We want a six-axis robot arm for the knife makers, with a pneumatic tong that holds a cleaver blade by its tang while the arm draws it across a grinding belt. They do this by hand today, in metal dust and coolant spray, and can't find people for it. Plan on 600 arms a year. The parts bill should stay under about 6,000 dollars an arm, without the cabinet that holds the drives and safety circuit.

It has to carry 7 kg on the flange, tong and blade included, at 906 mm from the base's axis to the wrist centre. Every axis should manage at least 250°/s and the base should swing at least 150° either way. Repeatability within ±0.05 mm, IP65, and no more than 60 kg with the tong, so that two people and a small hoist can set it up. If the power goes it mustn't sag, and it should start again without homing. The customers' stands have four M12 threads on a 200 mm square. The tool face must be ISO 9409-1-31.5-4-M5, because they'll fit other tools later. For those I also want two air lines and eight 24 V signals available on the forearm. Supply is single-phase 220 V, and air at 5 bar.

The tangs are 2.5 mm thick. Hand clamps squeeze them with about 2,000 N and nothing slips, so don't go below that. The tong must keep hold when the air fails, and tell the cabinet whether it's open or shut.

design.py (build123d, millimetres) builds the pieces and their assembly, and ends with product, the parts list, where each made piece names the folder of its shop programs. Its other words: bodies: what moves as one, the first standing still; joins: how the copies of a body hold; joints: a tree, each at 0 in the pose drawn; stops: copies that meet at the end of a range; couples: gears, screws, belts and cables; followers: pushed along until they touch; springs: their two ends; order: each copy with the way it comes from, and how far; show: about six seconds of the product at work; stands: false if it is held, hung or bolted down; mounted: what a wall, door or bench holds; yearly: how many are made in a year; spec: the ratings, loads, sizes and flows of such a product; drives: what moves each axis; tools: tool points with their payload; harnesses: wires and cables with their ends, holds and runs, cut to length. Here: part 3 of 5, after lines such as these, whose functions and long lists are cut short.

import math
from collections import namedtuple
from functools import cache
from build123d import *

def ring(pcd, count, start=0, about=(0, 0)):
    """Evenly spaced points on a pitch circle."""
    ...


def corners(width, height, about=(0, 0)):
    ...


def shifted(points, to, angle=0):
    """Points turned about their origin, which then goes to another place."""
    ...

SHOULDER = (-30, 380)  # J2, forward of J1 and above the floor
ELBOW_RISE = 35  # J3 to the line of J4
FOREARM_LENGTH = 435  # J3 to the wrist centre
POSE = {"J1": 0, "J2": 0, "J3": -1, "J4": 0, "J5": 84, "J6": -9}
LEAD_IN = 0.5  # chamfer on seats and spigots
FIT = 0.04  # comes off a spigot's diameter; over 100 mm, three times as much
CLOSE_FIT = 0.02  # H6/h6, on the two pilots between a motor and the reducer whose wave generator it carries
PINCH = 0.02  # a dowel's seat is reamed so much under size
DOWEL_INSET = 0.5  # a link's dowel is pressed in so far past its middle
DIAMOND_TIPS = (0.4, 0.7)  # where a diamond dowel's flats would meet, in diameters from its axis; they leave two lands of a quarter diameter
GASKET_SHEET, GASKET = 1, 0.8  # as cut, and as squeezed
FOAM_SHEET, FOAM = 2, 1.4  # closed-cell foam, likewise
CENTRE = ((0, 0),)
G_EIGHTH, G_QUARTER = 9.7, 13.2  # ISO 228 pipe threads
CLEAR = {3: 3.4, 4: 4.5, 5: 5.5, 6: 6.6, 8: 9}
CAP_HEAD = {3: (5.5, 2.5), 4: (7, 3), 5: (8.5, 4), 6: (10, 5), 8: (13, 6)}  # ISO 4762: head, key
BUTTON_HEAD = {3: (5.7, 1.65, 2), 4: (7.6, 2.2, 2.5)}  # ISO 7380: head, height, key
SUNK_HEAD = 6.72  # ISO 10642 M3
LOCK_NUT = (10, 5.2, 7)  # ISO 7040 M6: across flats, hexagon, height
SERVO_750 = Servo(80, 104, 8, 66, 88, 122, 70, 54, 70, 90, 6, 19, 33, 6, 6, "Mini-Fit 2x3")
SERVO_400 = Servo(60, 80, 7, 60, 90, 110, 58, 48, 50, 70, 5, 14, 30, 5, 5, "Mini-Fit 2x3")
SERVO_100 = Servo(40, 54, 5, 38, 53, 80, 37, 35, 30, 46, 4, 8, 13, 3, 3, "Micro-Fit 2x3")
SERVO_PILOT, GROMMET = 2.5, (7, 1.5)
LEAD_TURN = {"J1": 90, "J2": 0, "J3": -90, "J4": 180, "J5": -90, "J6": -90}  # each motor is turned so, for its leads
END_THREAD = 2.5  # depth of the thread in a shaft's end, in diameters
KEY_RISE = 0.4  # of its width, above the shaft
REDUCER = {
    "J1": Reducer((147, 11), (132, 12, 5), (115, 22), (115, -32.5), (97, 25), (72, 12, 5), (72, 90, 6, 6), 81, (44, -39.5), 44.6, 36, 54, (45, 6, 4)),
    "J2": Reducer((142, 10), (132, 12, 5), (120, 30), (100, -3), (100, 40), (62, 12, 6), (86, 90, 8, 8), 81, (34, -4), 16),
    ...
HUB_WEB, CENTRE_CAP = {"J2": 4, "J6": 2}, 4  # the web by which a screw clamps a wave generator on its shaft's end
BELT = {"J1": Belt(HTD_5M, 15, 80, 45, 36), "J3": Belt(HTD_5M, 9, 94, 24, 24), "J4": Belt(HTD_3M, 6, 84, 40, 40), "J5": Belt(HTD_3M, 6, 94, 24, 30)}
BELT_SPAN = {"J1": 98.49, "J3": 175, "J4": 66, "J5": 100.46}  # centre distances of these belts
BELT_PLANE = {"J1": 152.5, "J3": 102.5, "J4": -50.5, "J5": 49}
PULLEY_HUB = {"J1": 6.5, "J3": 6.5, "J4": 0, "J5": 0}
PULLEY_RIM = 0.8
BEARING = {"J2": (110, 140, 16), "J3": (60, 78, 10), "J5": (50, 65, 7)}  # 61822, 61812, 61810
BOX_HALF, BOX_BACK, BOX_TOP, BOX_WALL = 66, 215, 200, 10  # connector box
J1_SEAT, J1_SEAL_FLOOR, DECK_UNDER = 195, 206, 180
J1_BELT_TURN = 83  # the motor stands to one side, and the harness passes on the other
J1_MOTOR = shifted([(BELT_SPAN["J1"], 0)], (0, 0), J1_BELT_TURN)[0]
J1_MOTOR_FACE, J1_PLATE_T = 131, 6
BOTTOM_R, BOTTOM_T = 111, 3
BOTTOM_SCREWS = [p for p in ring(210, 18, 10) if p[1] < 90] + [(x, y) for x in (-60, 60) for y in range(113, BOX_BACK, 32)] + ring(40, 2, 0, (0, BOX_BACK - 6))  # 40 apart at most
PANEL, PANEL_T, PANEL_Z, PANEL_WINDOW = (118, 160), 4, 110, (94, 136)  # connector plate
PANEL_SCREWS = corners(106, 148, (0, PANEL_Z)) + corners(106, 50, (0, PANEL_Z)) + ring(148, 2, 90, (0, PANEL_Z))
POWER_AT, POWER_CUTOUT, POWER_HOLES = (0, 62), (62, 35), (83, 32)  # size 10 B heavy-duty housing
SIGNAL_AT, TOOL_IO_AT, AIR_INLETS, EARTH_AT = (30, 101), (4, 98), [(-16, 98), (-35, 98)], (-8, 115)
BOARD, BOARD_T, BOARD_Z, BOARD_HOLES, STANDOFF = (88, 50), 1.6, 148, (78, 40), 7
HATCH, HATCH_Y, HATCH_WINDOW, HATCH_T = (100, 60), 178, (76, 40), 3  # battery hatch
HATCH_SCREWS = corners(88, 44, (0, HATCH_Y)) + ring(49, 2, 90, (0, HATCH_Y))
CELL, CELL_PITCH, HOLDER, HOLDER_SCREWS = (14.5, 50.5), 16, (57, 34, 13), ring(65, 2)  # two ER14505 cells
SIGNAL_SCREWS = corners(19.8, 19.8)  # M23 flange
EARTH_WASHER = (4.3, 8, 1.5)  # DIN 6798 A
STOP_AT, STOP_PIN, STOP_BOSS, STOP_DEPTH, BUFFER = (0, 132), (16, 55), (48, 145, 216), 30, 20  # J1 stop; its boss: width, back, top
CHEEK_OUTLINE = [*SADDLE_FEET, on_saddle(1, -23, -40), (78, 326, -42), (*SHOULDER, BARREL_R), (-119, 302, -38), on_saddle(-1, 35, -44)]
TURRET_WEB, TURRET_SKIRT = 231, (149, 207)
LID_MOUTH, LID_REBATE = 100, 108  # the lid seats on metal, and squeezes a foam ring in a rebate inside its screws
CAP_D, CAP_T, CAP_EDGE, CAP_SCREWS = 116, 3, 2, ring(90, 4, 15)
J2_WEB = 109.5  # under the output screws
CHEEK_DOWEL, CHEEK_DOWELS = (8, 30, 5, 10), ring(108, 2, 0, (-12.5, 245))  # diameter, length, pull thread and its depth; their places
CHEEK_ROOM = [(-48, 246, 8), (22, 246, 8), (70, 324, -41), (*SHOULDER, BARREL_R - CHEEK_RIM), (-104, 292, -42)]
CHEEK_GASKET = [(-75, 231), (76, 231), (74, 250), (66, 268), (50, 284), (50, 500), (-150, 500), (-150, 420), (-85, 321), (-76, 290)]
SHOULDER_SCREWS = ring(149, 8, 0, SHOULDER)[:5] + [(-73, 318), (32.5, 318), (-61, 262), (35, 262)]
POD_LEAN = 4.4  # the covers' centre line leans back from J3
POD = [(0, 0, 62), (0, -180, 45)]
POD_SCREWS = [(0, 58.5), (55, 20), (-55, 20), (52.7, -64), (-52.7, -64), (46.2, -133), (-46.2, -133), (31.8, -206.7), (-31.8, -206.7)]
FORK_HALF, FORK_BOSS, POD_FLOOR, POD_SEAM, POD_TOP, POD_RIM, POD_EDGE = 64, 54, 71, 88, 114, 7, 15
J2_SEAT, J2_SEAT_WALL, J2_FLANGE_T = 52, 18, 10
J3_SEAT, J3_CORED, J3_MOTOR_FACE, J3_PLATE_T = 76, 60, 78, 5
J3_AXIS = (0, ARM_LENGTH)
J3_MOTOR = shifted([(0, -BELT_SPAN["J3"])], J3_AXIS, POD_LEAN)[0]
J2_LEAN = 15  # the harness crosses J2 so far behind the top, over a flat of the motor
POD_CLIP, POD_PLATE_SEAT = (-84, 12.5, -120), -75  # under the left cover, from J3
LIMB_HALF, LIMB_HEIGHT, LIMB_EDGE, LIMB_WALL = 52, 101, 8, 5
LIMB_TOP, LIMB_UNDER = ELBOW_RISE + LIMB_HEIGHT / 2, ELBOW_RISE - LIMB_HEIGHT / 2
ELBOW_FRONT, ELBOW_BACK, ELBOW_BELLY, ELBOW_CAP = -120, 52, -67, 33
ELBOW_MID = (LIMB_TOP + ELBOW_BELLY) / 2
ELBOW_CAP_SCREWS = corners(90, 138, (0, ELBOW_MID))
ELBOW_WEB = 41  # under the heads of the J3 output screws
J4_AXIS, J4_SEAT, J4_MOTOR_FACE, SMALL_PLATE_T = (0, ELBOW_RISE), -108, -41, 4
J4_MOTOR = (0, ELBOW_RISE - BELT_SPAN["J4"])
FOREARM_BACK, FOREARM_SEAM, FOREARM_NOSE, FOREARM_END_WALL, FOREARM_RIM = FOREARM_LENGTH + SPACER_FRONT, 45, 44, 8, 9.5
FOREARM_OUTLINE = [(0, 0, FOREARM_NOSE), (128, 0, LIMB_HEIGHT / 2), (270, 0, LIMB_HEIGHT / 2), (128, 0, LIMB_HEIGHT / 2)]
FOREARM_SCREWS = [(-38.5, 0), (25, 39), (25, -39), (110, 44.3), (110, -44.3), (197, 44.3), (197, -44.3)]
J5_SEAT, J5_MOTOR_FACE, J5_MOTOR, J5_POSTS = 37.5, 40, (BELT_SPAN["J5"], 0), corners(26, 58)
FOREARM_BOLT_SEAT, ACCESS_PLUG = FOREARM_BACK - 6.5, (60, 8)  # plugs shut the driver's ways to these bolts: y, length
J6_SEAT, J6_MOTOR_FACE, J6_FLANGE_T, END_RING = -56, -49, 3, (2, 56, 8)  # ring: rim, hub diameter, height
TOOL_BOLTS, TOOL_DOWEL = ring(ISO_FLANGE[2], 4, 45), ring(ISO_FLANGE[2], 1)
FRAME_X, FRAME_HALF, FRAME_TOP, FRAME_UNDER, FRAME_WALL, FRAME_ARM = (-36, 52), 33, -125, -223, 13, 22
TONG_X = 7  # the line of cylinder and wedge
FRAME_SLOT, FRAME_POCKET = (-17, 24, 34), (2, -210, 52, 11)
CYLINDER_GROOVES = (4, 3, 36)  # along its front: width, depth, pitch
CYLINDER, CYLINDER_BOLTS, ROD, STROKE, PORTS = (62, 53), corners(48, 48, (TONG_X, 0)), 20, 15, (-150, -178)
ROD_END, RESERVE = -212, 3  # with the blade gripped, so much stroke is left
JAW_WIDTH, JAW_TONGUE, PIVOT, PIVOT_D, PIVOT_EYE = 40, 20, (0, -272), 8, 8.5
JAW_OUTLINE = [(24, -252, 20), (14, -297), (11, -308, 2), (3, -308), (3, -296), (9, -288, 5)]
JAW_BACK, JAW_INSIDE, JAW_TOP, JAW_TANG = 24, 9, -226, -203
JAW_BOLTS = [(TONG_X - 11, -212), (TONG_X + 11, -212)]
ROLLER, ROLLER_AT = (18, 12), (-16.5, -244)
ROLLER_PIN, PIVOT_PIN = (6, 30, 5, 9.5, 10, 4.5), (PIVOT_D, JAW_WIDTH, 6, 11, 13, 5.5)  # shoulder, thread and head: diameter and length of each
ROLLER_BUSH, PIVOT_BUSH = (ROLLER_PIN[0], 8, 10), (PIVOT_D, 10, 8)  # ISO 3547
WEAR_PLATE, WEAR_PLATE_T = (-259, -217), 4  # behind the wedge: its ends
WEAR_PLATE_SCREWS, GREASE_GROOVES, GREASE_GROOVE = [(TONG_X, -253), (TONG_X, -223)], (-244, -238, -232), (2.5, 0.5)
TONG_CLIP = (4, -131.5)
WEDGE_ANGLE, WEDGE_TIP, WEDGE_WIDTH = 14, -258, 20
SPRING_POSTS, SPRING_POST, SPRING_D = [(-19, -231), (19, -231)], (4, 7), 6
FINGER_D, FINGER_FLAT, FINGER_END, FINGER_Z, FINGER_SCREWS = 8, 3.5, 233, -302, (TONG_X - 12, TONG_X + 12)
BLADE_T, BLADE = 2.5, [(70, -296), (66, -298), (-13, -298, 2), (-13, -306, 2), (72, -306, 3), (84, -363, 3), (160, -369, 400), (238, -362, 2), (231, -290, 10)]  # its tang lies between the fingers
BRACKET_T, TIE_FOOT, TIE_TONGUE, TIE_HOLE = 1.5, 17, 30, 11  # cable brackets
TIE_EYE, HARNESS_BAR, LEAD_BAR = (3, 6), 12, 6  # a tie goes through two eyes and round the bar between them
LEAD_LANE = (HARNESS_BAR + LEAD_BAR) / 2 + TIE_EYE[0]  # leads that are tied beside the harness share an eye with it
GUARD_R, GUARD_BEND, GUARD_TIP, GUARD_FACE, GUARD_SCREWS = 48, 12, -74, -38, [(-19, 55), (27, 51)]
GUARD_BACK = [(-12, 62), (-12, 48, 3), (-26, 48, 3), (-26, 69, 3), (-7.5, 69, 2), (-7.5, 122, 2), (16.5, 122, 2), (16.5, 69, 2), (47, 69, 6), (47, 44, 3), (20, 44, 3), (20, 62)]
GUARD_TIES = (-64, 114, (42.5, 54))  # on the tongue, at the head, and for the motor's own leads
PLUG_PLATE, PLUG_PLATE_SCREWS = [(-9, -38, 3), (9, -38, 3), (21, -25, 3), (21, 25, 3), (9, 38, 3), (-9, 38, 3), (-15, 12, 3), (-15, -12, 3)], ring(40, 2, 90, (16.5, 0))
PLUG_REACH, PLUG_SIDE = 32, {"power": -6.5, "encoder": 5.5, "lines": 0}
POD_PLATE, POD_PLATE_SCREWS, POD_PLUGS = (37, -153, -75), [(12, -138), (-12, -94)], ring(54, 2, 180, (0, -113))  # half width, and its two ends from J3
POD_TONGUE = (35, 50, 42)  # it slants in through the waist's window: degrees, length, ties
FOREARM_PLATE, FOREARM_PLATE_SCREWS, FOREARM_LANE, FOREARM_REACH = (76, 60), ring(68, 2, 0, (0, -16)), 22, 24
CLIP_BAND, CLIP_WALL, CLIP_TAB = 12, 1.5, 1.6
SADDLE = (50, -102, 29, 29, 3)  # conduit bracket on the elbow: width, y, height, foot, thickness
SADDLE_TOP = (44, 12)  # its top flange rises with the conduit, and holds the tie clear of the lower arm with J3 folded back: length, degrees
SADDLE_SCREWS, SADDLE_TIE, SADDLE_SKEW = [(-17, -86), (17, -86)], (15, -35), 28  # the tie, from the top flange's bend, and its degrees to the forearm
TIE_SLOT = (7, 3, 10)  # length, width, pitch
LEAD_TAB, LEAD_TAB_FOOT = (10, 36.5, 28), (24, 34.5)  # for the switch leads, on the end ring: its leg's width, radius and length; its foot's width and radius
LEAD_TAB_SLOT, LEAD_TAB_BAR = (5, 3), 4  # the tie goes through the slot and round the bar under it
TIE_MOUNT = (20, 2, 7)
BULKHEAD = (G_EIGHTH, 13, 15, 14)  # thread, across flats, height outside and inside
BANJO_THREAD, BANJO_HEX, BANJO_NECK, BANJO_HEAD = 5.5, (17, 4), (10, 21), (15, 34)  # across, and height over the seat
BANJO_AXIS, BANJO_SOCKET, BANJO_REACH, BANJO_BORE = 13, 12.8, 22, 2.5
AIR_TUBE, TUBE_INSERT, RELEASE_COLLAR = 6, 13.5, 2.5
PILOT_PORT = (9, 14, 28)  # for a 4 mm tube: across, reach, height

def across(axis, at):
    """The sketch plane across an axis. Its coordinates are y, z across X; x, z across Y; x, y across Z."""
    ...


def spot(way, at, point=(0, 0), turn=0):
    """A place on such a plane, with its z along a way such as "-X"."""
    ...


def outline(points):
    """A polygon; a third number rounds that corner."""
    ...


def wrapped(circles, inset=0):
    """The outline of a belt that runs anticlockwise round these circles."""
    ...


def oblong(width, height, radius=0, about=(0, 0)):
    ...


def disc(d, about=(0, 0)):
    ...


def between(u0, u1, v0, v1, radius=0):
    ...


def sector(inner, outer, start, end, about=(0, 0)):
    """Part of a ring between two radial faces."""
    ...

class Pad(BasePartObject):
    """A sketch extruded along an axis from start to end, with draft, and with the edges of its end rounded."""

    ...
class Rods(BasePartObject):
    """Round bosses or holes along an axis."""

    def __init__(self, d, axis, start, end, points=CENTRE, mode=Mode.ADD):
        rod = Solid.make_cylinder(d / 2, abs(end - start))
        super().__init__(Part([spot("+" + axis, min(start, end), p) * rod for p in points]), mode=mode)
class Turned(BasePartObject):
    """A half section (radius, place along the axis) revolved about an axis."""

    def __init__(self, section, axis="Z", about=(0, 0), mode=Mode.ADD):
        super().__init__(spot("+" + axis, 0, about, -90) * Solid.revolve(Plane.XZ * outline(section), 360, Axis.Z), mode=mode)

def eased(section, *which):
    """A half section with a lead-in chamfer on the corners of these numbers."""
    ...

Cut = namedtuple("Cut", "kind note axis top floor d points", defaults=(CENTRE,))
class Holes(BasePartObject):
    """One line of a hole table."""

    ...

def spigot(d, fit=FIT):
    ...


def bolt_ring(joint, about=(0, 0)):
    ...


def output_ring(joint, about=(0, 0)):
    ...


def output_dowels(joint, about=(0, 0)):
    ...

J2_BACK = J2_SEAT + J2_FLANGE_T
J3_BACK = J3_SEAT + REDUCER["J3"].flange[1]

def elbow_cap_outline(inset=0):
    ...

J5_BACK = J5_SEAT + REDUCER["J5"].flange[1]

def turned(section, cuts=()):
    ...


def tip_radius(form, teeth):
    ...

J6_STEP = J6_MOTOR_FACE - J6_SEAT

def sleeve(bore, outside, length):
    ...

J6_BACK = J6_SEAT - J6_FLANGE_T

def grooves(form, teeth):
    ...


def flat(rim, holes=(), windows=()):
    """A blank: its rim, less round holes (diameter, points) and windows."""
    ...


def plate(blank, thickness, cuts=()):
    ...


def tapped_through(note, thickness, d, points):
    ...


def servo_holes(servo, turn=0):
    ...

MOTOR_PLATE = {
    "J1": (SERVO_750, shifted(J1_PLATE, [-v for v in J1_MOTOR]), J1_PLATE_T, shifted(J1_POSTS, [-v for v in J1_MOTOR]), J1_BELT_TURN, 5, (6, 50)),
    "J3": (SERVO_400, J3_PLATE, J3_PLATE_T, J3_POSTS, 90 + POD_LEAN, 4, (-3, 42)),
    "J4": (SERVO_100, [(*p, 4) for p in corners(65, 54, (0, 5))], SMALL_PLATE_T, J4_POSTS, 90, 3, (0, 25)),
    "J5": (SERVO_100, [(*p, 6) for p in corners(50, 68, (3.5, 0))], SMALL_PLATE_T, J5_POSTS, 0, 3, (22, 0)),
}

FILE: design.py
def bottom_outline(inset=0):
    with BuildSketch() as rim:
        Circle(BOTTOM_R - inset)
        add(between(inset - BOX_HALF, BOX_HALF - inset, 0, BOX_BACK - inset, 6))
    return rim.face()


def bottom_blank():
    return flat(bottom_outline(), [(CLEAR[4], BOTTOM_SCREWS)])


def make_bottom_plate():
    return plate(bottom_blank(), BOTTOM_T)


POWER_SCREWS, BOARD_SCREWS = corners(*POWER_HOLES, POWER_AT), corners(*BOARD_HOLES, (0, BOARD_Z))
PANEL_CUTS = [tapped_through("power socket and earth", PANEL_T, 4, [*POWER_SCREWS, EARTH_AT]), tapped_through("board and signal socket", PANEL_T, 3, BOARD_SCREWS + shifted(SIGNAL_SCREWS, SIGNAL_AT)),
              tapped_through("air inlets", PANEL_T, G_EIGHTH, AIR_INLETS), tapped_through("tool socket", PANEL_T, 12, [TOOL_IO_AT])]


def panel_blank():
    return flat(oblong(*PANEL, 5, (0, PANEL_Z)), [(CLEAR[4], PANEL_SCREWS), (20.2, [SIGNAL_AT])], [oblong(*POWER_CUTOUT, 2, POWER_AT)])


def make_connector_plate():
    return plate(panel_blank(), PANEL_T, PANEL_CUTS)


HATCH_CUTS = [tapped_through("cell holder", HATCH_T, 3, shifted(HOLDER_SCREWS, (0, HATCH_Y)))]


def hatch_blank():
    return flat(oblong(*HATCH, 5, (0, HATCH_Y)), [(CLEAR[4], HATCH_SCREWS)])


def make_battery_hatch():
    return plate(hatch_blank(), HATCH_T, HATCH_CUTS)


def shoulder_gasket_blank():
    rim = (wrapped(CHEEK_OUTLINE, 0.5) & outline(CHEEK_GASKET)).faces()[0]
    return flat(rim, [(CLEAR[3], SHOULDER_SCREWS)], [wrapped(CHEEK_ROOM, 1.5)])


def forearm_gasket_blank():
    rims = [(wrapped(FOREARM_OUTLINE, inset) & between(-100, end, -100, 100)).faces()[0] for inset, end in ((0, FOREARM_BACK), (FOREARM_RIM, FOREARM_BACK - FOREARM_END_WALL))]
    return flat(rims[0], [(CLEAR[3], FOREARM_SCREWS)], rims[1:])


GASKET_BLANK = {
    "bottom": lambda: flat(bottom_blank(), windows=[bottom_outline(BOX_WALL + 2)]),
    "panel": lambda: flat(oblong(*PANEL, 5, (0, PANEL_Z)), [(CLEAR[4], PANEL_SCREWS)], [oblong(*PANEL_WINDOW, 6, (0, PANEL_Z))]),
    "hatch": lambda: flat(hatch_blank(), windows=[oblong(*HATCH_WINDOW, 6, (0, HATCH_Y))]),
    "lid": lambda: flat(disc(LID_REBATE), [(LID_MOUTH, CENTRE)]),
    "cap": lambda: flat(disc(CAP_D - 16), [(CLEAR[3], CAP_SCREWS), (CAP_D - 36, CENTRE)]),
    "shoulder": shoulder_gasket_blank,
    "arm": lambda: flat(wrapped(POD), [(CLEAR[3], POD_SCREWS)], [wrapped(POD, POD_RIM)]),
    "elbow": lambda: flat(elbow_cap_outline(), [(CLEAR[4], ELBOW_CAP_SCREWS)], [oblong(2 * (LIMB_HALF - LIMB_WALL), LIMB_TOP - ELBOW_BELLY - 2 * LIMB_WALL, 22, (0, ELBOW_MID))]),
    "forearm": forearm_gasket_blank,
}


def make_gasket(which):  # drawn as cut, and so a little into the face that squeezes it
    return plate(GASKET_BLANK[which](), FOAM_SHEET if which == "lid" else GASKET_SHEET)


TIE_WIDTH, TIE_NOTCH = 14, (3, 6, TIE_TONGUE - 6)  # depth, length, height of its middle


def make_cable_bracket():
    t, heel = BRACKET_T, -TIE_HOLE
    with BuildPart() as bracket:
        Pad(outline([(heel, 0, 2 * t), (heel + TIE_FOOT, 0), (heel + TIE_FOOT, t), (heel + t, t, t), (heel + t, TIE_TONGUE), (heel, TIE_TONGUE)]), "X", -TIE_WIDTH / 2, TIE_WIDTH / 2)
        for side in (1, -1):
            Pad(oblong(2 * TIE_NOTCH[0], TIE_NOTCH[1], 1, (side * TIE_WIDTH / 2, TIE_NOTCH[2])), "Y", heel, 0, mode=Mode.SUBTRACT)
        Hole(CLEAR[4] / 2)
    return bracket.part


def tie_eyes(bar, *ties):
    """The two eyes of each tie round a cable that runs along the sketch's y."""
    return [oblong(*TIE_EYE, 1, eye) for tie in ties for eye in ring(bar + TIE_EYE[0], 2, 0, tie)]


def plug_eyes(reach, *plugs):
    return [eye for pair in plugs for eye in tie_eyes(LEAD_BAR, *ring(2 * reach, 2, 90, pair))]


GUARD_HALF = (HARNESS_BAR + TIE_EYE[0]) / 2


def guard_back():
    _, head, leads = GUARD_TIES
    return flat(outline(GUARD_BACK), [(CLEAR[4], GUARD_SCREWS)], tie_eyes(HARNESS_BAR, (0, head)) + tie_eyes(LEAD_BAR, (LEAD_LANE, head), leads))


def make_j2_cable_guard():
    t, top = BRACKET_T, GUARD_BACK[0][1]
    with BuildPart() as guard:
        Pad(outline([(GUARD_TIP, GUARD_R - t), (GUARD_FACE, GUARD_R - t, GUARD_BEND + t), (GUARD_FACE, top), (GUARD_FACE - t, top), (GUARD_FACE - t, GUARD_R, GUARD_BEND), (GUARD_TIP, GUARD_R)]), "Y", -GUARD_HALF, GUARD_HALF)
        for eye in tie_eyes(HARNESS_BAR, (0, GUARD_TIES[0])):
            Pad(Rot(0, 0, -90) * eye, "Z", GUARD_R - t, GUARD_R, mode=Mode.SUBTRACT)
        Pad(guard_back(), "X", GUARD_FACE - t, GUARD_FACE)
    return guard.part


def plug_plate_blank():
    return flat(outline(PLUG_PLATE), [(CLEAR[3], PLUG_PLATE_SCREWS)], plug_eyes(PLUG_REACH, *CENTRE))


def make_plug_plate():
    return plate(plug_plate_blank(), BRACKET_T)


FOREARM_LANES = [(side * FOREARM_LANE, 0) for side in (-1, 0, 1)]


def forearm_plug_plate_blank():
    return flat(oblong(*FOREARM_PLATE, 4), [(CLEAR[3], FOREARM_PLATE_SCREWS)], plug_eyes(FOREARM_REACH, *FOREARM_LANES))


def make_forearm_plug_plate():
    return plate(forearm_plug_plate_blank(), BRACKET_T)


POD_BRANCH, POD_TONGUE_HALF, POD_BEND = (0, POD_PLUGS[0][1] + PLUG_REACH), LEAD_LANE + (LEAD_BAR + TIE_EYE[0]) / 2, POD_PLATE[1] - BRACKET_T
POD_TONGUE_AT = Pos(0, POD_BEND, -BRACKET_T) * Rot(POD_TONGUE[0], 0, 0) * Pos(0, 0, BRACKET_T)


def arm_plug_plate_back():
    half, low, high = POD_PLATE
    rim = outline([(-half, low, 3), (-POD_TONGUE_HALF, low), (-POD_TONGUE_HALF, POD_BEND), (POD_TONGUE_HALF, POD_BEND), (POD_TONGUE_HALF, low), (half, low, 3), (half, high, 3), (-half, high, 3)])
    return flat(rim, [(CLEAR[3], POD_PLATE_SCREWS), (14, [(-POD_CLIP[1], POD_CLIP[2])])], plug_eyes(PLUG_REACH, *POD_PLUGS) + tie_eyes(LEAD_BAR, POD_BRANCH))


def arm_plug_plate_tongue():
    (_, length, ties), half = POD_TONGUE, POD_TONGUE_HALF
    return flat(outline([(-half, 0), (-half, -length, 3), (half, -length, 3), (half, 0)]), windows=tie_eyes(LEAD_BAR, (-LEAD_LANE, -ties), (LEAD_LANE, -ties)))


def make_arm_plug_plate():
    t, tongue = BRACKET_T, arm_plug_plate_tongue()
    with BuildPart() as piece:
        Pad(arm_plug_plate_back(), "Z", 0, t)
        Pad(sector(t, 2 * t, 90, 90 + POD_TONGUE[0], (POD_BEND, -t)), "X", -POD_TONGUE_HALF, POD_TONGUE_HALF)
        with Locations(POD_TONGUE_AT):
            Pad(tongue, "Z", 0, t)
    return piece.part


SADDLE_BEND = (SADDLE[1] + SADDLE[4], SADDLE[2])
SADDLE_TOP_AT = Pos(0, *SADDLE_BEND) * Rot(-SADDLE_TOP[1], 0, 0)


def saddle_slots():
    length, width, pitch = TIE_SLOT
    return [Pos(*SADDLE_TIE) * Rot(0, 0, -SADDLE_SKEW) * oblong(width, length, 1, slot) for slot in ring(pitch, 2)]


def make_conduit_bracket():
    (width, y, height, foot, t), (length, rise) = SADDLE, SADDLE_TOP
    top = shifted([(0, 0, 2 * t), (-length, 0), (-length, -t), (-t * math.tan(math.radians(90 - rise) / 2), -t, t)], SADDLE_BEND, -rise)
    with BuildPart() as bracket:
        Pad(outline([(y, 0, 2 * t), (y + foot, 0), (y + foot, t), (y + t, t, t), *top]), "X", -width / 2, width / 2)
        Rods(CLEAR[4], "Z", 0, t, SADDLE_SCREWS, Mode.SUBTRACT)
        with Locations(SADDLE_TOP_AT):
            for slot in saddle_slots():
                Pad(slot, "Z", -t, 0, mode=Mode.SUBTRACT)
    return bracket.part


LEAD_TAB_SCREWS = sorted(bolt_ring("J6"), key=lambda p: p[1])[:2]  # it goes under two neighbours of the end ring's screws


def lead_tab_foot():
    width, radius = LEAD_TAB_FOOT
    return flat(between(-width / 2, width / 2, -radius, 1.5 - END_RING[1] / 2, 1), [(CLEAR[3], LEAD_TAB_SCREWS), (END_RING[1] + 0.6, CENTRE)])


def make_lead_tab():
    (width, r, length), t = LEAD_TAB, BRACKET_T
    with BuildPart() as tab:
        Pad(lead_tab_foot(), "Z", 0, t)
        Pad(outline([(2 * t - r, 0), (2 * t - r, t), (-r, t, t), (-r, length), (-r - t, length), (-r - t, 0, 2 * t)]), "X", -width / 2, width / 2)
        Pad(oblong(*LEAD_TAB_SLOT, 1, (0, length - LEAD_TAB_BAR - LEAD_TAB_SLOT[1] / 2)), "Y", -r - t, -r, mode=Mode.SUBTRACT)
    return tab.part


# ================================================================ tong
JAW_FRONT, JAW_REAR = TONG_X + JAW_WIDTH / 2, TONG_X - JAW_WIDTH / 2
FRAME_CEILING, FINGER_Y, FINGER_SEAT = FRAME_TOP - FRAME_WALL, FINGER_FLAT + BLADE_T / 2, 11
WEAR_PLATE_SEAT = ROD / 2 + 1
WEAR_PLATE_FACE = WEAR_PLATE_SEAT - WEAR_PLATE_T
FRAME_CUTS = [
    Cut("recess", "cylinder screw heads", "Z", FRAME_TOP, FRAME_TOP - 8.2, 14, CYLINDER_BOLTS),
    Cut("drill", "cylinder screws", "Z", FRAME_TOP - 8.2, FRAME_CEILING - 1, CLEAR[8], CYLINDER_BOLTS),
    Cut("drill", "stem screws", "Z", FRAME_TOP, FRAME_CEILING - 1, CLEAR[6], TOOL_BOLTS),
    Cut("recess", "stem screw heads", "Z", FRAME_CEILING, FRAME_CEILING + 7, 11, TOOL_BOLTS),
    Cut("drill", "jaw screws", "Y", FRAME_HALF, JAW_BACK - 1, CLEAR[6], JAW_BOLTS),
    Cut("tap", "clip for the switches' leads", "Y", FRAME_HALF, FRAME_HALF - 8, 4, [TONG_CLIP]),
]


def frame_throat():
    return between(FRAME_X[0] - 30, FRAME_X[1] - FRAME_WALL, FRAME_UNDER + FRAME_ARM, FRAME_CEILING)


def frame_slot():
    return between(FRAME_X[0] - 30, FRAME_SLOT[2], *FRAME_SLOT[:2], 6.5)


def frame_pocket():
    return oblong(*FRAME_POCKET[2:], 3.5, FRAME_POCKET[:2])


def make_tong_frame():
    with BuildPart() as frame:
        Pad(between(*FRAME_X, -FRAME_HALF, FRAME_HALF), "Z", FRAME_UNDER, FRAME_TOP)
        Pad(frame_throat(), "Y", -FRAME_HALF, FRAME_HALF, mode=Mode.SUBTRACT)
        Pad(frame_slot(), "Z", FRAME_UNDER, FRAME_UNDER + FRAME_ARM, mode=Mode.SUBTRACT)
        Pad(frame_pocket(), "Y", -FRAME_HALF, 6 - FRAME_HALF, mode=Mode.SUBTRACT)
        for cut in FRAME_CUTS:
            Holes(cut)
    return frame.part


def jaw_outline(side, eye):
    """The fixed jaw (side 1) or the lever (side -1), with or without the eye at the pivot."""
    top = [(WEAR_PLATE_SEAT, JAW_TANG), (JAW_BACK, JAW_TANG)] if side > 0 else [(JAW_INSIDE, -258), (14, JAW_TOP), (JAW_BACK, JAW_TOP, 2)]
    low, high = PIVOT[1] - PIVOT_EYE, PIVOT[1] + PIVOT_EYE
    lug = [(JAW_INSIDE, low, 3.2), (-PIVOT_EYE, low, PIVOT_EYE), (-PIVOT_EYE, high, PIVOT_EYE), (top[0][0], high, 3.2)] if eye else []
    return outline([(side * y, *rest) for y, *rest in JAW_OUTLINE + lug + top])


def jaw_cuts(side):
    screws = [(x, FINGER_Z) for x in FINGER_SCREWS]
    return [Cut("ream", "finger", "X", JAW_FRONT, JAW_REAR - 0.5, FINGER_D, [(side * FINGER_Y, FINGER_Z)]),
            Cut("tap", "spring post", "X", JAW_FRONT, JAW_FRONT - 8, 3, [SPRING_POSTS[side > 0]]),
            Cut("recess", "finger screw heads", "Y", side * 15, side * FINGER_SEAT, 6.5, screws),
            Cut("drill", "finger screws", "Y", side * FINGER_SEAT, side * FINGER_Y, CLEAR[3], screws)]


FIXED_JAW_CUTS = [*jaw_cuts(1), Cut("ream", "pivot", "X", JAW_FRONT, JAW_REAR - 0.5, PIVOT_D, [PIVOT]), Cut("tap", "frame screws", "Y", JAW_BACK, JAW_INSIDE, 6, JAW_BOLTS),
                  Cut("tap", "wear plate", "Y", WEAR_PLATE_SEAT, WEAR_PLATE_SEAT + 7.5, 3, WEAR_PLATE_SCREWS)]
LEVER_JAW_CUTS = [*jaw_cuts(-1), Cut("ream", "pivot bushes", "X", JAW_FRONT, TONG_X - JAW_TONGUE / 2 - 1, PIVOT_BUSH[1], [PIVOT]),
                  Cut("ream", "roller pin", "X", JAW_FRONT, JAW_FRONT - ROLLER_PIN[1], ROLLER_PIN[0], [ROLLER_AT]), Cut("tap", "roller pin", "X", JAW_REAR, JAW_FRONT - ROLLER_PIN[1] + 1, ROLLER_PIN[2], [ROLLER_AT])]
ROLLER_SIDE = TONG_X - ROLLER[1] / 2

def make_fixed_jaw():
    with BuildPart() as jaw:
        Pad(jaw_outline(1, True), "X", JAW_REAR, JAW_FRONT)
        Pad(oblong(JAW_TONGUE, 3 * PIVOT_EYE, 0, (TONG_X, PIVOT[1])), "Y", -JAW_INSIDE, JAW_INSIDE, mode=Mode.SUBTRACT)
        for cut in FIXED_JAW_CUTS:
            Holes(cut)
    return jaw.part


def roller_window():
    return oblong(ROLLER[1], ROLLER[0] + 6, 2.6, (ROLLER_SIDE + ROLLER[1] / 2, ROLLER_AT[1]))


def make_lever_jaw():
    with BuildPart() as jaw:
        Pad(jaw_outline(-1, False), "X", JAW_REAR, JAW_FRONT)
        Pad(jaw_outline(-1, True), "X", TONG_X - JAW_TONGUE / 2 + 0.1, TONG_X + JAW_TONGUE / 2 - 0.1)
        Pad(roller_window(), "Y", -JAW_BACK - 1, 1 - JAW_INSIDE, mode=Mode.SUBTRACT)
        for cut in LEVER_JAW_CUTS:
            Holes(cut)
    return jaw.part


WEAR_PLATE_SCREW_SEAT = WEAR_PLATE_FACE + 0.5
WEAR_PLATE_CUTS = [Cut("recess", "screw heads", "Y", WEAR_PLATE_FACE, WEAR_PLATE_SCREW_SEAT, 8, WEAR_PLATE_SCREWS), Cut("sink", "screws", "Y", WEAR_PLATE_SCREW_SEAT, WEAR_PLATE_SEAT + 0.5, CLEAR[3], WEAR_PLATE_SCREWS)]


def wear_plate_outline():
    return between(TONG_X - WEDGE_WIDTH / 2, TONG_X + WEDGE_WIDTH / 2, *WEAR_PLATE, 1)


def make_wear_plate():
    width, depth = GREASE_GROOVE
    with BuildPart() as slide:
        Pad(wear_plate_outline(), "Y", WEAR_PLATE_FACE, WEAR_PLATE_SEAT)
        with BuildSketch(across("Y", WEAR_PLATE_FACE)):
            with Locations(*[(TONG_X, z) for z in GREASE_GROOVES]):
                SlotCenterToCenter(WEDGE_WIDTH - 3 * width, width)
        extrude(amount=-depth, mode=Mode.SUBTRACT)
        for cut in WEAR_PLATE_CUTS:
            Holes(cut)
    return slide.part


WEDGE_BACK = WEAR_PLATE_FACE - 0.03
WEDGE_CUTS = [Cut("tap", "piston rod", "Z", ROD_END, ROD_END - 14.5, 10, [(TONG_X, 0)])]


def wedge_outline(back=WEDGE_BACK):
    """Its slope touches the roller when the rod is out; its back slides on the wear plate."""
    half, slope = JAW_INSIDE - 0.05, math.radians(WEDGE_ANGLE)
    at_roller = ROLLER_AT[0] + ROLLER[0] / 2 / math.cos(slope)
    return outline([(back, ROD_END), (-half, ROD_END), (-half, ROLLER_AT[1] + (half + at_roller) / math.tan(slope)), (at_roller + (ROLLER_AT[1] - WEDGE_TIP) * math.tan(slope), WEDGE_TIP, 1), (back, WEDGE_TIP, 1)])


def make_wedge():
    with BuildPart() as wedge:
        Pad(wedge_outline(), "X", TONG_X - WEDGE_WIDTH / 2, TONG_X + WEDGE_WIDTH / 2)
        Holes(WEDGE_CUTS[0])
    return wedge.part


ROLLER_SECTION = eased([(ROLLER_BUSH[1] / 2, 0.1), (ROLLER[0] / 2, 0.1), (ROLLER[0] / 2, ROLLER[1] - 0.1), (ROLLER_BUSH[1] / 2, ROLLER[1] - 0.1)], 1, 2)


def make_roller():
    return turned(ROLLER_SECTION)


FINGER_CUTS = [Cut("tap", "screws", "Y", FINGER_D / 2, -FINGER_D / 2 - 1, 3, [(x, 0) for x in FINGER_SCREWS])]


def make_finger():
    with BuildPart() as finger:
        Rods(FINGER_D, "X", JAW_REAR, FINGER_END)
        split(bisect_by=across("Y", -FINGER_FLAT), keep=Keep.BOTTOM)  # the flat keeps the blade from rolling
        Holes(FINGER_CUTS[0])
    return finger.part


def make_blade():
    return plate(outline(BLADE), BLADE_T)


SPRING_X, SPRING_LENGTH = JAW_FRONT + SPRING_POST[1] / 2, SPRING_POSTS[1][0] - SPRING_POSTS[0][0] - SPRING_POST[0] - 0.3


def make_jaw_spring():
    return turned([(SPRING_D / 2 - 0.8, 0), (SPRING_D / 2, 0), (SPRING_D / 2, SPRING_LENGTH), (SPRING_D / 2 - 0.8, SPRING_LENGTH)])


def make_encoder_board():
    return plate(flat(oblong(*BOARD), [(3.2, corners(*BOARD_HOLES))]), BOARD_T)


# ================================================================ bought: servo motors, face on z = 0, shaft along z, leads toward x
def shaft_key(shaft, width, start, end):
    Pad(between(0, shaft / 2 + KEY_RISE * width, -width / 2, width / 2), "Z", start, end)


def make_servo_stator(servo):
    with BuildPart() as stator:
        Pad(oblong(servo.frame, servo.frame), "Z", -servo.stator, 0)
        Rods(servo.across, "Z", -servo.stator, 0, mode=Mode.INTERSECT)
        for corner in corners(servo.frame, servo.frame):  # room for the screws
            gap = servo.frame - servo.pcd / math.sqrt(2) + CAP_HEAD[servo.screw][0] + 1
            Pad(oblong(gap, gap, servo.screw * 0.8, corner), "Z", -servo.stator, -servo.flange, mode=Mode.SUBTRACT)
        Turned(eased([(0, 0), (spigot(servo.pilot, CLOSE_FIT), 0), (spigot(servo.pilot, CLOSE_FIT), SERVO_PILOT), (0, SERVO_PILOT)], 2))
        Rods(CLEAR[servo.screw], "Z", -servo.flange, 0, servo_holes(servo), Mode.SUBTRACT)
        Rods(servo.frame / 2 + 1, "Z", -servo.stator, -servo.flange, mode=Mode.SUBTRACT)
        Hole(servo.shaft / 2 + 0.05)
    return stator.part


def outlet(servo, which):
    """Where the power lead or the encoder lead leaves its grommet."""
    d, z = (servo.brake_d, 8 - servo.brake) if which == "power" else (servo.encoder_d, -4 - servo.brake)
    return d / 2 + GROMMET[1], 0, z


def make_servo_brake(servo):
    x, y, z = outlet(servo, "power")
    with BuildPart() as brake:
        Rods(servo.brake_d, "Z", -servo.brake, -servo.stator)
        Rods(GROMMET[0], "X", servo.shaft, x, [(y, z)])
        Hole(servo.shaft / 2 + 0.05, servo.length)
    return brake.part


def make_servo_encoder(servo):
    r, floor, (x, y, z) = servo.shaft / 2 + 0.05, -servo.brake - 8, outlet(servo, "encoder")
    with BuildPart() as encoder:
        Turned([(0, -servo.length), (servo.encoder_d / 2, -servo.length, 3), (servo.encoder_d / 2, -servo.brake), (r, -servo.brake), (r, floor), (0, floor)])
        Rods(GROMMET[0], "X", servo.shaft, x, [(y, z)])
    return encoder.part


def make_servo_rotor(servo):
    r, magnets, tail = servo.shaft / 2, servo.frame / 4, -servo.brake - 7
    with BuildPart() as rotor:
        Turned(eased([(0, tail), (r, tail), (r, 0.3 - servo.stator), (magnets, 0.3 - servo.stator), (magnets, -servo.flange - 0.3), (r, -servo.flange - 0.3), (r, servo.out), (0, servo.out)], 6))
        shaft_key(servo.shaft, servo.key, SERVO_PILOT + 2, servo.out - 0.6)
        Rods(servo.end_screw, "Z", servo.out - END_THREAD * servo.end_screw, servo.out, mode=Mode.SUBTRACT)
    return rotor.part


# ================================================================ bought: strain wave reducers, teeth not drawn
KEYED_INPUT = {"J2": SERVO_750, "J3": SERVO_400, "J5": SERVO_100, "J6": SERVO_100}
SHAFT_END = {"J2": SERVO_750.out - J2_FLANGE_T, "J6": SERVO_100.out - J6_STEP - J6_FLANGE_T}


def reducer_levels(unit):
    """Along z: the cup's mouth, the back of the output bearing, its rollers, the inside of the output's face, and its threads' depth."""
    thread = 1.5 * unit.taps[2] + 1
    mouth, race = unit.rear[1] + min(3, unit.cup / 25), unit.front[1] - 0.45 * (unit.front[1] - unit.rear[1])
    return mouth, race, (race + unit.front[1]) / 2, unit.output[1] - thread - 0.8, thread


def make_reducer_housing(joint):
    """Circular spline and outer ring of the crossed roller bearing."""
    unit = REDUCER[joint]
    (mouth, race, rollers, *_), out, vee = reducer_levels(unit), unit.output[0] / 2 + 0.3, unit.cup / 30
    front, flange, hole, cup = spigot(unit.front[0]), spigot(unit.flange[0]), unit.shaft[0] / 2 + 0.3, unit.cup / 2 + 0.3
    rear = spigot(unit.rear[0], FIT if joint in BELT else CLOSE_FIT)
    back = [(rear - LEAD_IN, unit.rear[1]), (rear, unit.rear[1] + LEAD_IN), (rear, 0)] if unit.rear[1] else []
    with BuildPart() as housing:
        Turned([(hole, unit.rear[1]), *back, (flange, 0), (flange, unit.flange[1]), (front, unit.flange[1]), (front, unit.front[1] - LEAD_IN), (front - LEAD_IN, unit.front[1]), (out, unit.front[1]),
                (out, rollers + vee), (out + vee, rollers), (out, rollers - vee), (out, race - 0.3), (cup, race - 0.3), (cup, mouth), (hole, mouth)])
        Rods(CLEAR[unit.bolts[2]], "Z", 0, unit.flange[1], bolt_ring(joint), Mode.SUBTRACT)
    return housing.part


def make_reducer_output(joint):
    """Flexspline and inner ring."""
    unit = REDUCER[joint]
    (mouth, race, rollers, inside, thread), out, vee = reducer_levels(unit), spigot(unit.output[0]), unit.cup / 30
    cup, face, hole = unit.cup / 2, unit.output[1], unit.centre / 2
    with BuildPart() as output:
        Turned(eased([(hole, inside), (cup - 0.7, inside), (cup - 0.7, mouth + 0.3), (cup, mouth + 0.3), (cup, race), (out, race), (out, rollers - vee), (out + vee, rollers), (out, rollers + vee), (out, face), (hole, face)], 9))
        Rods(unit.taps[2], "Z", face - thread, face, output_ring(joint), Mode.SUBTRACT)
        Rods(unit.dowels[2], "Z", face - unit.dowels[3], face, output_dowels(joint), Mode.SUBTRACT)  # H7: the link's dowels slide in
    return output.part


def make_wave_generator(joint):
    unit, servo = REDUCER[joint], KEYED_INPUT.get(joint)
    (mouth, _, _, inside, _), (shaft, end) = reducer_levels(unit), unit.shaft
    with BuildPart() as generator:
        with BuildSketch(Plane.XY.offset(mouth + 0.3)):
            Ellipse(unit.cup / 2 - 0.9, unit.cup / 2 - 1.5)
        extrude(amount=unit.cup / 6)
        Rods(shaft, "Z", end, unit.output[1] - 0.5 if unit.bore else SHAFT_END[joint] + HUB_WEB[joint] if joint in HUB_WEB else inside - 0.3)
        if unit.bore:  # hollow, with threads for a pulley
            Rods(2 * spigot(unit.hub), "Z", end, unit.rear[1] - 0.4)
            Rods(unit.hub_taps[2], "Z", end, end + 6, ring(*unit.hub_taps[:2]), Mode.SUBTRACT)
            Hole(unit.bore / 2)
        elif shaft == servo.shaft:  # a keyed shaft for a pulley
            shaft_key(shaft, servo.key, end + 0.5, unit.rear[1] - 1)
        else:  # a keyed hub, whose web is screwed to the end of the motor's shaft
            keyed_bore(servo, end, SHAFT_END[joint])
            Hole(CLEAR[servo.end_screw] / 2)
    return generator.part


def keyed_bore(servo, start, end):
    Rods(servo.shaft + 0.02, "Z", start, end, mode=Mode.SUBTRACT)
    Pad(between(0, servo.shaft / 2 + KEY_RISE * servo.key + 0.2, -servo.key / 2 - 0.01, servo.key / 2 + 0.01), "Z", start, end, mode=Mode.SUBTRACT)

# ================================================================ bought: belts and pulleys, about the belt's middle
def belt_layout(joint):
    """Pitch radii of the driven and the motor's pulley, the slant of the runs and their length."""
    belt = BELT[joint]
    r1, r2 = (teeth * belt.form.pitch / math.tau for teeth in (belt.driven, belt.driver))
    slant = math.asin((r1 - r2) / BELT_SPAN[joint])
    return r1, r2, slant, BELT_SPAN[joint] * math.cos(slant)


def on_belt(joint, s, h):
    """The point s along the pitch line, clockwise from the top of the driven pulley, and h outside it."""
    (r1, r2, a, run), span = belt_layout(joint), BELT_SPAN[joint]
    wrap = r2 * (math.pi - 2 * a)
    if s < run:
        return (r1 + h) * math.sin(a) + s * math.cos(a), (r1 + h) * math.cos(a) - s * math.sin(a)
    if s < run + wrap:
        t = math.pi / 2 - a - (s - run) / r2
        return span + (r2 + h) * math.cos(t), (r2 + h) * math.sin(t)
    s -= run + wrap
    if s < run:
        return span + (r2 + h) * math.sin(a) - s * math.cos(a), -(r2 + h) * math.cos(a) - s * math.sin(a)
    t = a - math.pi / 2 - (s - run) / r1
    return (r1 + h) * math.cos(t), (r1 + h) * math.sin(t)


def make_belt(joint):
    belt, (r1, r2, _, _) = BELT[joint], belt_layout(joint)
    flank = [(u, -belt.form.land - depth) for u, depth in belt.form.tooth]
    teeth = [on_belt(joint, (k + 0.5) * belt.form.pitch + u, h) for k in range(belt.teeth) for u, h in [(-u, h) for u, h in flank[::-1]] + flank]
    with BuildPart() as loop:
        Pad(wrapped([(0, 0, r1), (BELT_SPAN[joint], 0, r2)], -belt.form.back), "Z", -belt.width / 2, belt.width / 2)
        Pad(outline(teeth), "Z", -belt.width, belt.width, mode=Mode.SUBTRACT)
    return loop.part


def set_screw_seat(joint):
    """A pulley's set screw: thread, length, the radius of the key's back on which it bears, and its height."""
    servo, hub = MOTOR_PLATE[joint][0], PULLEY_HUB[joint]
    return (4 if hub else 3), 4, servo.shaft / 2 + KEY_RISE * servo.key, -(BELT[joint].width / 2 + 0.5 + PULLEY_RIM + hub / 2) if hub else 0


def make_pulley(joint, teeth, flanged=True):
    """Only the motor's pulley has flanges, so that the belt slides on to the other from the side."""
    belt, servo, (thread, _, _, height) = BELT[joint], MOTOR_PLATE[joint][0], set_screw_seat(joint)
    r, half = tip_radius(belt.form, teeth), belt.width / 2 + 0.5
    with BuildPart() as pulley:
        Rods(2 * r, "Z", -half, half)
        extrude(grooves(belt.form, teeth), half, both=True, mode=Mode.SUBTRACT)
        for side in (1, -1) if flanged else ():
            Rods(2 * r + 4, "Z", side * half, side * (half + PULLEY_RIM))
        if PULLEY_HUB[joint]:
            Rods(2 * servo.shaft, "Z", -half - PULLEY_RIM - PULLEY_HUB[joint], -half)
        keyed_bore(servo, -30, 30)
        Rods(thread, "X", 0, r, [(0, height)], Mode.SUBTRACT)
    return pulley.part


# ================================================================ bought: bearings, seals, fasteners, fittings
def make_bearing_ring(joint, outer):  # the balls are one band on the inner ring, and the two seals are left off
    bore, outside, width = BEARING[joint]
    pitch, ball = (bore + outside) / 4, (outside - bore) / 8
    if outer:
        return turned(eased([(pitch + 0.6 * ball, 0), (outside / 2, 0), (outside / 2, width), (pitch + 0.6 * ball, width), (pitch + 0.6 * ball, width / 2 + ball), (pitch + ball + 0.05, width / 2), (pitch + 0.6 * ball, width / 2 - ball)], 1, 2))
    balls = [(pitch - 0.6 * ball, width / 2 - ball), (pitch + 0.55 * ball, width / 2 - ball), (pitch + ball, width / 2), (pitch + 0.55 * ball, width / 2 + ball), (pitch - 0.6 * ball, width / 2 + ball)]
    return turned(eased([(bore / 2, 0), (pitch - 0.6 * ball, 0), *balls, (pitch - 0.6 * ball, width), (bore / 2, width)], 0, 8))


def make_seal(shaft, outside, width, over=0):
    """over: by so much its seat is wider than the seal's nominal size."""
    r, room = (shaft - FIT) / 2, (outside + over - shaft + FIT) / 2
    section = [(0.93, 0), (1, 0.1), (1, 1), (0.75, 1), (0.75, 0.3), (0.35, 0.3), (0.4, 0.9), (0.2, 0.9), (0, 0.7), (0, 0.6), (0.15, 0.3), (0.2, 0)]
    return turned([(r + a * room, b * width) for a, b in section])


def make_centre_cap():
    r = REDUCER["J2"].centre / 2
    return turned(eased([(0, CENTRE_CAP - 1.2), (r - 1.2, CENTRE_CAP - 1.2), (r - 1.2, 0), (r, 0), (r, CENTRE_CAP), (0, CENTRE_CAP)], 3))


def make_bush(bore, outside, length):
    return turned(sleeve(bore, outside + PINCH, length))


def socket_screw(section, key, top, depth):
    with BuildPart() as screw:
        Turned(section)
        with BuildSketch(Plane.XY.offset(top)):
            RegularPolygon(key / 2, 6, major_radius=False)
        extrude(amount=-depth, mode=Mode.SUBTRACT)
    return screw.part


@cache
def make_screw(standard, d, length):
    tip = [(0, -length), (0.38 * d, -length), (d / 2, 0.12 * d - length)]
    if standard == "ISO4762":
        head, key = CAP_HEAD[d]
        return socket_screw([*tip, (d / 2, 0), (head / 2, 0), (head / 2, 0.9 * d), (0.45 * head, d), (0, d)], key, d, 0.55 * d)
    if standard == "ISO7380":
        head, height, key = BUTTON_HEAD[d]
        return socket_screw([*tip, (d / 2, 0), (head / 2, 0), (head / 2, 0.15 * height), (0.38 * head, 0.7 * height), (0.22 * head, height), (0, height)], key, height, 0.6 * height)
    if standard == "ISO10642":
        return socket_screw([*tip, (d / 2, (d - SUNK_HEAD) / 2), (SUNK_HEAD / 2, 0), (0, 0)], 2, 0, 1.1)
    return socket_screw([*tip, (d / 2, 0), (0, 0)], d / 2, 0, length / 2)


def make_shoulder_screw(shoulder, length, thread, thread_length, head, height):
    r = spigot(shoulder)
    return socket_screw([(0, -length - thread_length), (thread / 2, -length - thread_length), (thread / 2, -length), (r, -length), (r, 0), (head / 2, 0), (head / 2, height, 0.5), (0, height)], shoulder / 2, height, height / 2)


def make_access_plug():
    return socket_screw(eased([(0, -ACCESS_PLUG[1]), (G_EIGHTH / 2, -ACCESS_PLUG[1]), (G_EIGHTH / 2, 0), (0, 0)], 1), 5, 0, 4)


def make_lock_nut():
    flats, body, height = LOCK_NUT
    with BuildPart() as nut:
        with BuildSketch():
            RegularPolygon(flats / 2, 6, major_radius=False)
        extrude(amount=body)
        Turned([(0, body), (0.47 * flats, body), (0.4 * flats, height), (0, height)])
        Hole(PIVOT_PIN[2] / 2)
    return nut.part


def make_dowel(d, length):
    return turned([(0, 0), (0.4 * d, 0), (d / 2, 0.1 * d), (d / 2, length - 0.1 * d), (0.4 * d, length), (0, length)])


def make_diamond_dowel(d, length):
    """A round shank to press in, and a head that bears on two lands along y and is relieved along x."""
    shank, r, (x, y) = length / 2 + DOWEL_INSET, spigot(d), (d * share for share in DIAMOND_TIPS)
    with BuildPart() as dowel:
        Turned([(0, shank), (r, shank), (r, length - 0.1 * d), (r - 0.1 * d, length), (0, length)])
        Pad(outline([(x, 0), (0, y), (-x, 0), (0, -y)]), "Z", shank, length, mode=Mode.INTERSECT)
        Turned([(0, 0), (0.4 * d, 0), (d / 2, 0.1 * d), (d / 2, shank), (0, shank)])
    return dowel.part


def make_cheek_dowel():
    d, length, pull, depth = CHEEK_DOWEL
    with BuildPart() as dowel:
        add(make_dowel(d, length))
        Rods(pull, "Z", length - depth, length, mode=Mode.SUBTRACT)
    return dowel.part


def make_board_spacer():
    return turned([(1.6, 0), (3, 0), (3, STANDOFF), (1.6, STANDOFF)])


def make_earth_washer():
    bore, outside, height = EARTH_WASHER
    return plate(flat(disc(outside), [(bore, CENTRE)]), height)


def make_buffer():
    return turned(sleeve(STOP_PIN[0] - 0.3, BUFFER, STOP_PIN[1] - STOP_DEPTH - 2))


def clip_eye(bundle):
    return Vector(0, -bundle / 2 - CLIP_WALL - 5, bundle / 2 + CLIP_WALL)


def make_p_clip(bundle):
    eye = clip_eye(bundle)
    with BuildPart() as clip:
        Pad(between(-CLIP_BAND / 2, CLIP_BAND / 2, eye.Y, 5), "Z", 0, CLIP_TAB)
        Rods(bundle + 2 * CLIP_WALL - 0.2, "X", -CLIP_BAND / 2, CLIP_BAND / 2, [(eye.Y, eye.Z)])
        Rods(bundle, "X", -CLIP_BAND, CLIP_BAND, [(eye.Y, eye.Z)], Mode.SUBTRACT)
        Hole(CLEAR[4] / 2)
    return clip.part


def make_tie_mount():
    side, floor, height = TIE_MOUNT
    with BuildPart() as mount:
        Pad(oblong(side, side, 2), "Z", 0, floor)
        Pad(oblong(14, 14, 2), "Z", floor, height, 10)
        Pad(oblong(5, 2, 0, (0, floor + 1.5)), "X", -side, side, mode=Mode.SUBTRACT)
        Rods(8.2, "Z", floor, height, mode=Mode.SUBTRACT)
        Hole(CLEAR[4] / 2)
    return mount.part


def make_bulkhead_fitting():
    """It grips a 6 mm tube outside, and a 3 mm one at its inner end."""
    thread, flats, height, inner = BULKHEAD
    with BuildPart() as fitting:
        with BuildSketch():
            RegularPolygon(flats / 2, 6, major_radius=False)
        extrude(amount=5)
        Turned([(0, 5), (flats / 2 - 0.5, 5), (flats / 2 - 0.5, height - 2.5), (4, height - 2.5), (4, height - 1.2), (5, height - 1.2), (5, height), (0, height)])
        Rods(thread, "Z", -0.8 * thread, 0)
        Rods(8, "Z", -inner, 0)
        Hole(1.1)
    return fitting.part


def make_banjo_bolt(valve):  # the valve's poppet and pilot piston are left out
    (flats, seat), (neck, under), (head, top), (port, reach, height) = BANJO_HEX, BANJO_NECK, BANJO_HEAD, PILOT_PORT
    with BuildPart() as bolt:
        with BuildSketch():
            RegularPolygon(flats / 2, 6, major_radius=False)
        extrude(amount=seat)
        Turned(eased([(0, -BANJO_THREAD), (G_QUARTER / 2, -BANJO_THREAD), (G_QUARTER / 2, seat), (neck / 2, seat), (neck / 2, under), (head / 2, under), (head / 2, top), (0, top)], 1, 6))
        Rods(port, "X", -reach, 0, [(0, height)])
        Rods(BANJO_BORE, "Z", -BANJO_THREAD, (BANJO_AXIS if valve else height) + BANJO_BORE, mode=Mode.SUBTRACT)
        Rods(BANJO_BORE + 0.5, "X", -neck, neck, [(0, BANJO_AXIS)], Mode.SUBTRACT)
        Rods(BANJO_BORE - 0.5, "X", -reach, 0, [(0, height)], Mode.SUBTRACT)
    return bolt.part


def make_banjo():
    (across_ring, seat), (neck, under), mouth, axis = BANJO_HEX, BANJO_NECK, BANJO_REACH - RELEASE_COLLAR, (0, BANJO_AXIS)
    with BuildPart() as banjo:
        Rods(across_ring, "Z", seat + 0.1, under - 0.1)
        Turned(eased([(0, 0), (BANJO_SOCKET / 2, 0), (BANJO_SOCKET / 2, mouth), (0, mouth)], 2), "X", axis)
        Hole(neck / 2 + 0.05)
        Rods(neck + 3, "Z", BANJO_AXIS - 2, BANJO_AXIS + 2, mode=Mode.SUBTRACT)  # the air goes round the bolt
        Rods(BANJO_BORE, "X", 0, mouth, [axis], Mode.SUBTRACT)
        Rods(AIR_TUBE + 0.2, "X", BANJO_REACH - TUBE_INSERT, mouth, [axis], Mode.SUBTRACT)  # the tube stops here
        Rods(AIR_TUBE + 2, "X", mouth - 6, mouth, [axis], Mode.SUBTRACT)  # room for the collar's sleeve
    return banjo.part


def make_release_collar():
    r, mouth = AIR_TUBE / 2, BANJO_REACH - RELEASE_COLLAR
    with BuildPart() as collar:
        Turned([(r + 0.1, mouth - 4.5), (r + 0.95, mouth - 4.5), (r + 0.95, mouth + 1.1), (r + 2, mouth + 1.1), (r + 2, BANJO_REACH, 0.4), (r + 0.1, BANJO_REACH)], "X", (0, BANJO_AXIS))
    return collar.part


def make_tool_socket():
    return turned([(0, -9), (6, -9), (6, 0), (7.5, 0), (7.5, 3), (7, 3), (7, 14), (5.5, 14), (5.5, 6), (4, 6), (4, 13), (0, 13)])


def make_signal_socket():
    with BuildPart() as socket:
        Pad(flat(oblong(26, 26, 3), [(CLEAR[3], SIGNAL_SCREWS)]), "Z", 0, 2.5)
        Turned([(0, -9), (10, -9), (10, 8), (11, 8), (11, 20), (9, 20), (9, 10), (0, 10)])
    return socket.part


def make_power_socket():
    with BuildPart() as socket:
        Pad(flat(oblong(93, 43, 4), [(CLEAR[4], corners(*POWER_HOLES))]), "Z", 0, 4)
        Pad(oblong(73, 43, 4), "Z", 4, 28)
        Pad(oblong(65, 36, 2), "Z", 16, 28, mode=Mode.SUBTRACT)
        Pad(oblong(POWER_CUTOUT[0] - 1, POWER_CUTOUT[1] - 1, 2), "Z", -9, 0)
        Rods(7, "Y", -25, 25, [(-20, 14), (8, 14)])  # pins for the locking lever
    return socket.part


CELL_HEIGHT = 2 + CELL[0] / 2


def make_cell_holder():
    with BuildPart() as holder:
        Pad(oblong(*HOLDER[:2], 2), "Z", 0, HOLDER[2])
        Pad(oblong(HOLDER[0] + 16, 9, 3), "Z", 0, 2)
        Rods(CELL[0], "X", -CELL[1] / 2, CELL[1] / 2, ring(CELL_PITCH, 2, 0, (0, CELL_HEIGHT)), Mode.SUBTRACT)
        Pad(oblong(CELL[1], CELL_PITCH), "Z", 2.5, HOLDER[2], mode=Mode.SUBTRACT)
        Rods(CLEAR[3], "Z", 0, 3, HOLDER_SCREWS, Mode.SUBTRACT)
    return holder.part


def make_cell():
    return turned([(0, -CELL[1] / 2), (CELL[0] / 2, -CELL[1] / 2, 1), (CELL[0] / 2, CELL[1] / 2 - 1, 1), (2.5, CELL[1] / 2 - 1), (2.5, CELL[1] / 2), (0, CELL[1] / 2)])


CYLINDER_FRONT, SWITCH = FRAME_CEILING - CYLINDER[1], (5, 4, 22)
BORE_FRONT, PISTON_T = CYLINDER_FRONT + 14, 12
MAGNET = BORE_FRONT + RESERVE + PISTON_T / 2  # in the middle of the piston, with the blade gripped
SWITCHES = [(TONG_X + 4, MAGNET + STROKE - RESERVE), (TONG_X + 16, MAGNET)]  # on the back, over the magnet with the tong open and with it shut


def make_cylinder_body():
    side = CYLINDER[0]
    with BuildPart() as body:
        Pad(oblong(side, side, 5, (TONG_X, 0)), "Z", CYLINDER_FRONT, FRAME_CEILING)
        Rods(50, "Z", BORE_FRONT, BORE_FRONT + PISTON_T + STROKE, [(TONG_X, 0)], Mode.SUBTRACT)
        Rods(ROD + 0.1, "Z", CYLINDER_FRONT, BORE_FRONT, [(TONG_X, 0)], Mode.SUBTRACT)
        Rods(8, "Z", FRAME_CEILING - 14, FRAME_CEILING, CYLINDER_BOLTS, Mode.SUBTRACT)
        Rods(G_QUARTER, "X", TONG_X - side / 2, TONG_X - side / 2 + BANJO_THREAD, [(0, z) for z in PORTS], Mode.SUBTRACT)
        Rods(2.5, "X", TONG_X - side / 2, TONG_X - 17, [(0, z) for z in PORTS], Mode.SUBTRACT)
        Rods(2, "Z", *PORTS[::-1], [(TONG_X - 20, 0)], Mode.SUBTRACT)  # from each port to its side of the piston
        for x, _ in SWITCHES:
            Pad(oblong(SWITCH[0], 2 * SWITCH[1], 0, (x, side / 2)), "Z", CYLINDER_FRONT, FRAME_CEILING, mode=Mode.SUBTRACT)
        width, depth, pitch = CYLINDER_GROOVES
        for middle in ring(pitch, 2, 0, (TONG_X, -side / 2)):
            Pad(oblong(width, 2 * depth, 1, middle), "Z", CYLINDER_FRONT, FRAME_CEILING, mode=Mode.SUBTRACT)
    return body.part


def make_cylinder_rod():
    piston = BORE_FRONT + RESERVE
    return turned([(0, ROD_END + 15), (5, ROD_END + 15), (5, ROD_END), (ROD / 2, ROD_END), (ROD / 2, piston), (24.95, piston), (24.95, piston + PISTON_T), (0, piston + PISTON_T)])


def make_cylinder_switch():
    with BuildPart() as switch:
        Box(SWITCH[0], 2 * SWITCH[1], SWITCH[2])
    return switch.part


# ================================================================ places
BASE = Location()
TURRET = Rot(0, 0, POSE["J1"])
ARM = TURRET * Pos(0, *SHOULDER) * Rot(POSE["J2"], 0, 0)
ELBOW = ARM * Pos(0, *J3_AXIS) * Rot(POSE["J3"], 0, 0)
SPACER = ELBOW * Pos(0, 0, ELBOW_RISE) * Rot(0, POSE["J4"], 0)
FOREARM = SPACER * Pos(0, -FOREARM_LENGTH, 0)
WRIST = FOREARM * Rot(POSE["J5"] - 90, 0, 0)  # drawn pointing down
TOOL = WRIST * Rot(0, 0, POSE["J6"])
PODS = [ARM * Pos(0, *J3_AXIS) * Rot(POD_LEAN, 0, 0) * Rot(0, 0, turn) for turn in (0, 180)]
FOREARM_SIDES = [FOREARM, FOREARM * Rot(0, 180, 0)]
PANEL_IN, PANEL_OUT = BOX_BACK + GASKET, BOX_BACK + GASKET + PANEL_T
HOLDER_AT = spot("-Z", BOX_TOP + GASKET, (0, HATCH_Y))

REDUCER_AT = {"J1": spot("+Z", J1_SEAT), "J2": ARM * spot("+X", J2_BACK), "J3": ARM * spot("-X", J3_BACK, J3_AXIS),
              "J4": ELBOW * spot("-Y", J4_SEAT, J4_AXIS), "J5": FOREARM * spot("-X", J5_BACK), "J6": WRIST * spot("-Z", J6_BACK)}
OUTPUT_AT = {**REDUCER_AT, "J3": ELBOW * spot("-X", J3_BACK), "J5": WRIST * spot("-X", J5_BACK), "J6": TOOL * spot("-Z", J6_BACK)}
PRESSURE_RING_AT = {"J1": TURRET * spot("+Z", TURRET_WEB), "J2": TURRET * spot("+X", J2_WEB, SHOULDER), "J3": ELBOW * spot("-X", ELBOW_WEB)}
SERVO = {"J1": SERVO_750, "J2": SERVO_750, "J3": SERVO_400, "J4": SERVO_100, "J5": SERVO_100, "J6": SERVO_100}
MOTOR_FACE = {"J1": spot("+Z", J1_MOTOR_FACE, J1_MOTOR), "J2": ARM * spot("+X", J2_SEAT, turn=-J2_LEAN), "J3": ARM * spot("+X", J3_MOTOR_FACE, J3_MOTOR),
              "J4": ELBOW * spot("-Y", J4_MOTOR_FACE, J4_MOTOR), "J5": FOREARM * spot("+X", J5_MOTOR_FACE, J5_MOTOR), "J6": WRIST * spot("-Z", J6_MOTOR_FACE)}
MOTOR_AT = {j: MOTOR_FACE[j] * Rot(0, 0, LEAD_TURN[j]) for j in SERVO}
BELT_AT = {"J1": spot("+Z", BELT_PLANE["J1"], turn=J1_BELT_TURN), "J3": ARM * spot("+X", BELT_PLANE["J3"], J3_AXIS, POD_LEAN - 90),
           "J4": ELBOW * spot("-Y", BELT_PLANE["J4"], J4_AXIS, -90), "J5": FOREARM * spot("+X", BELT_PLANE["J5"])}
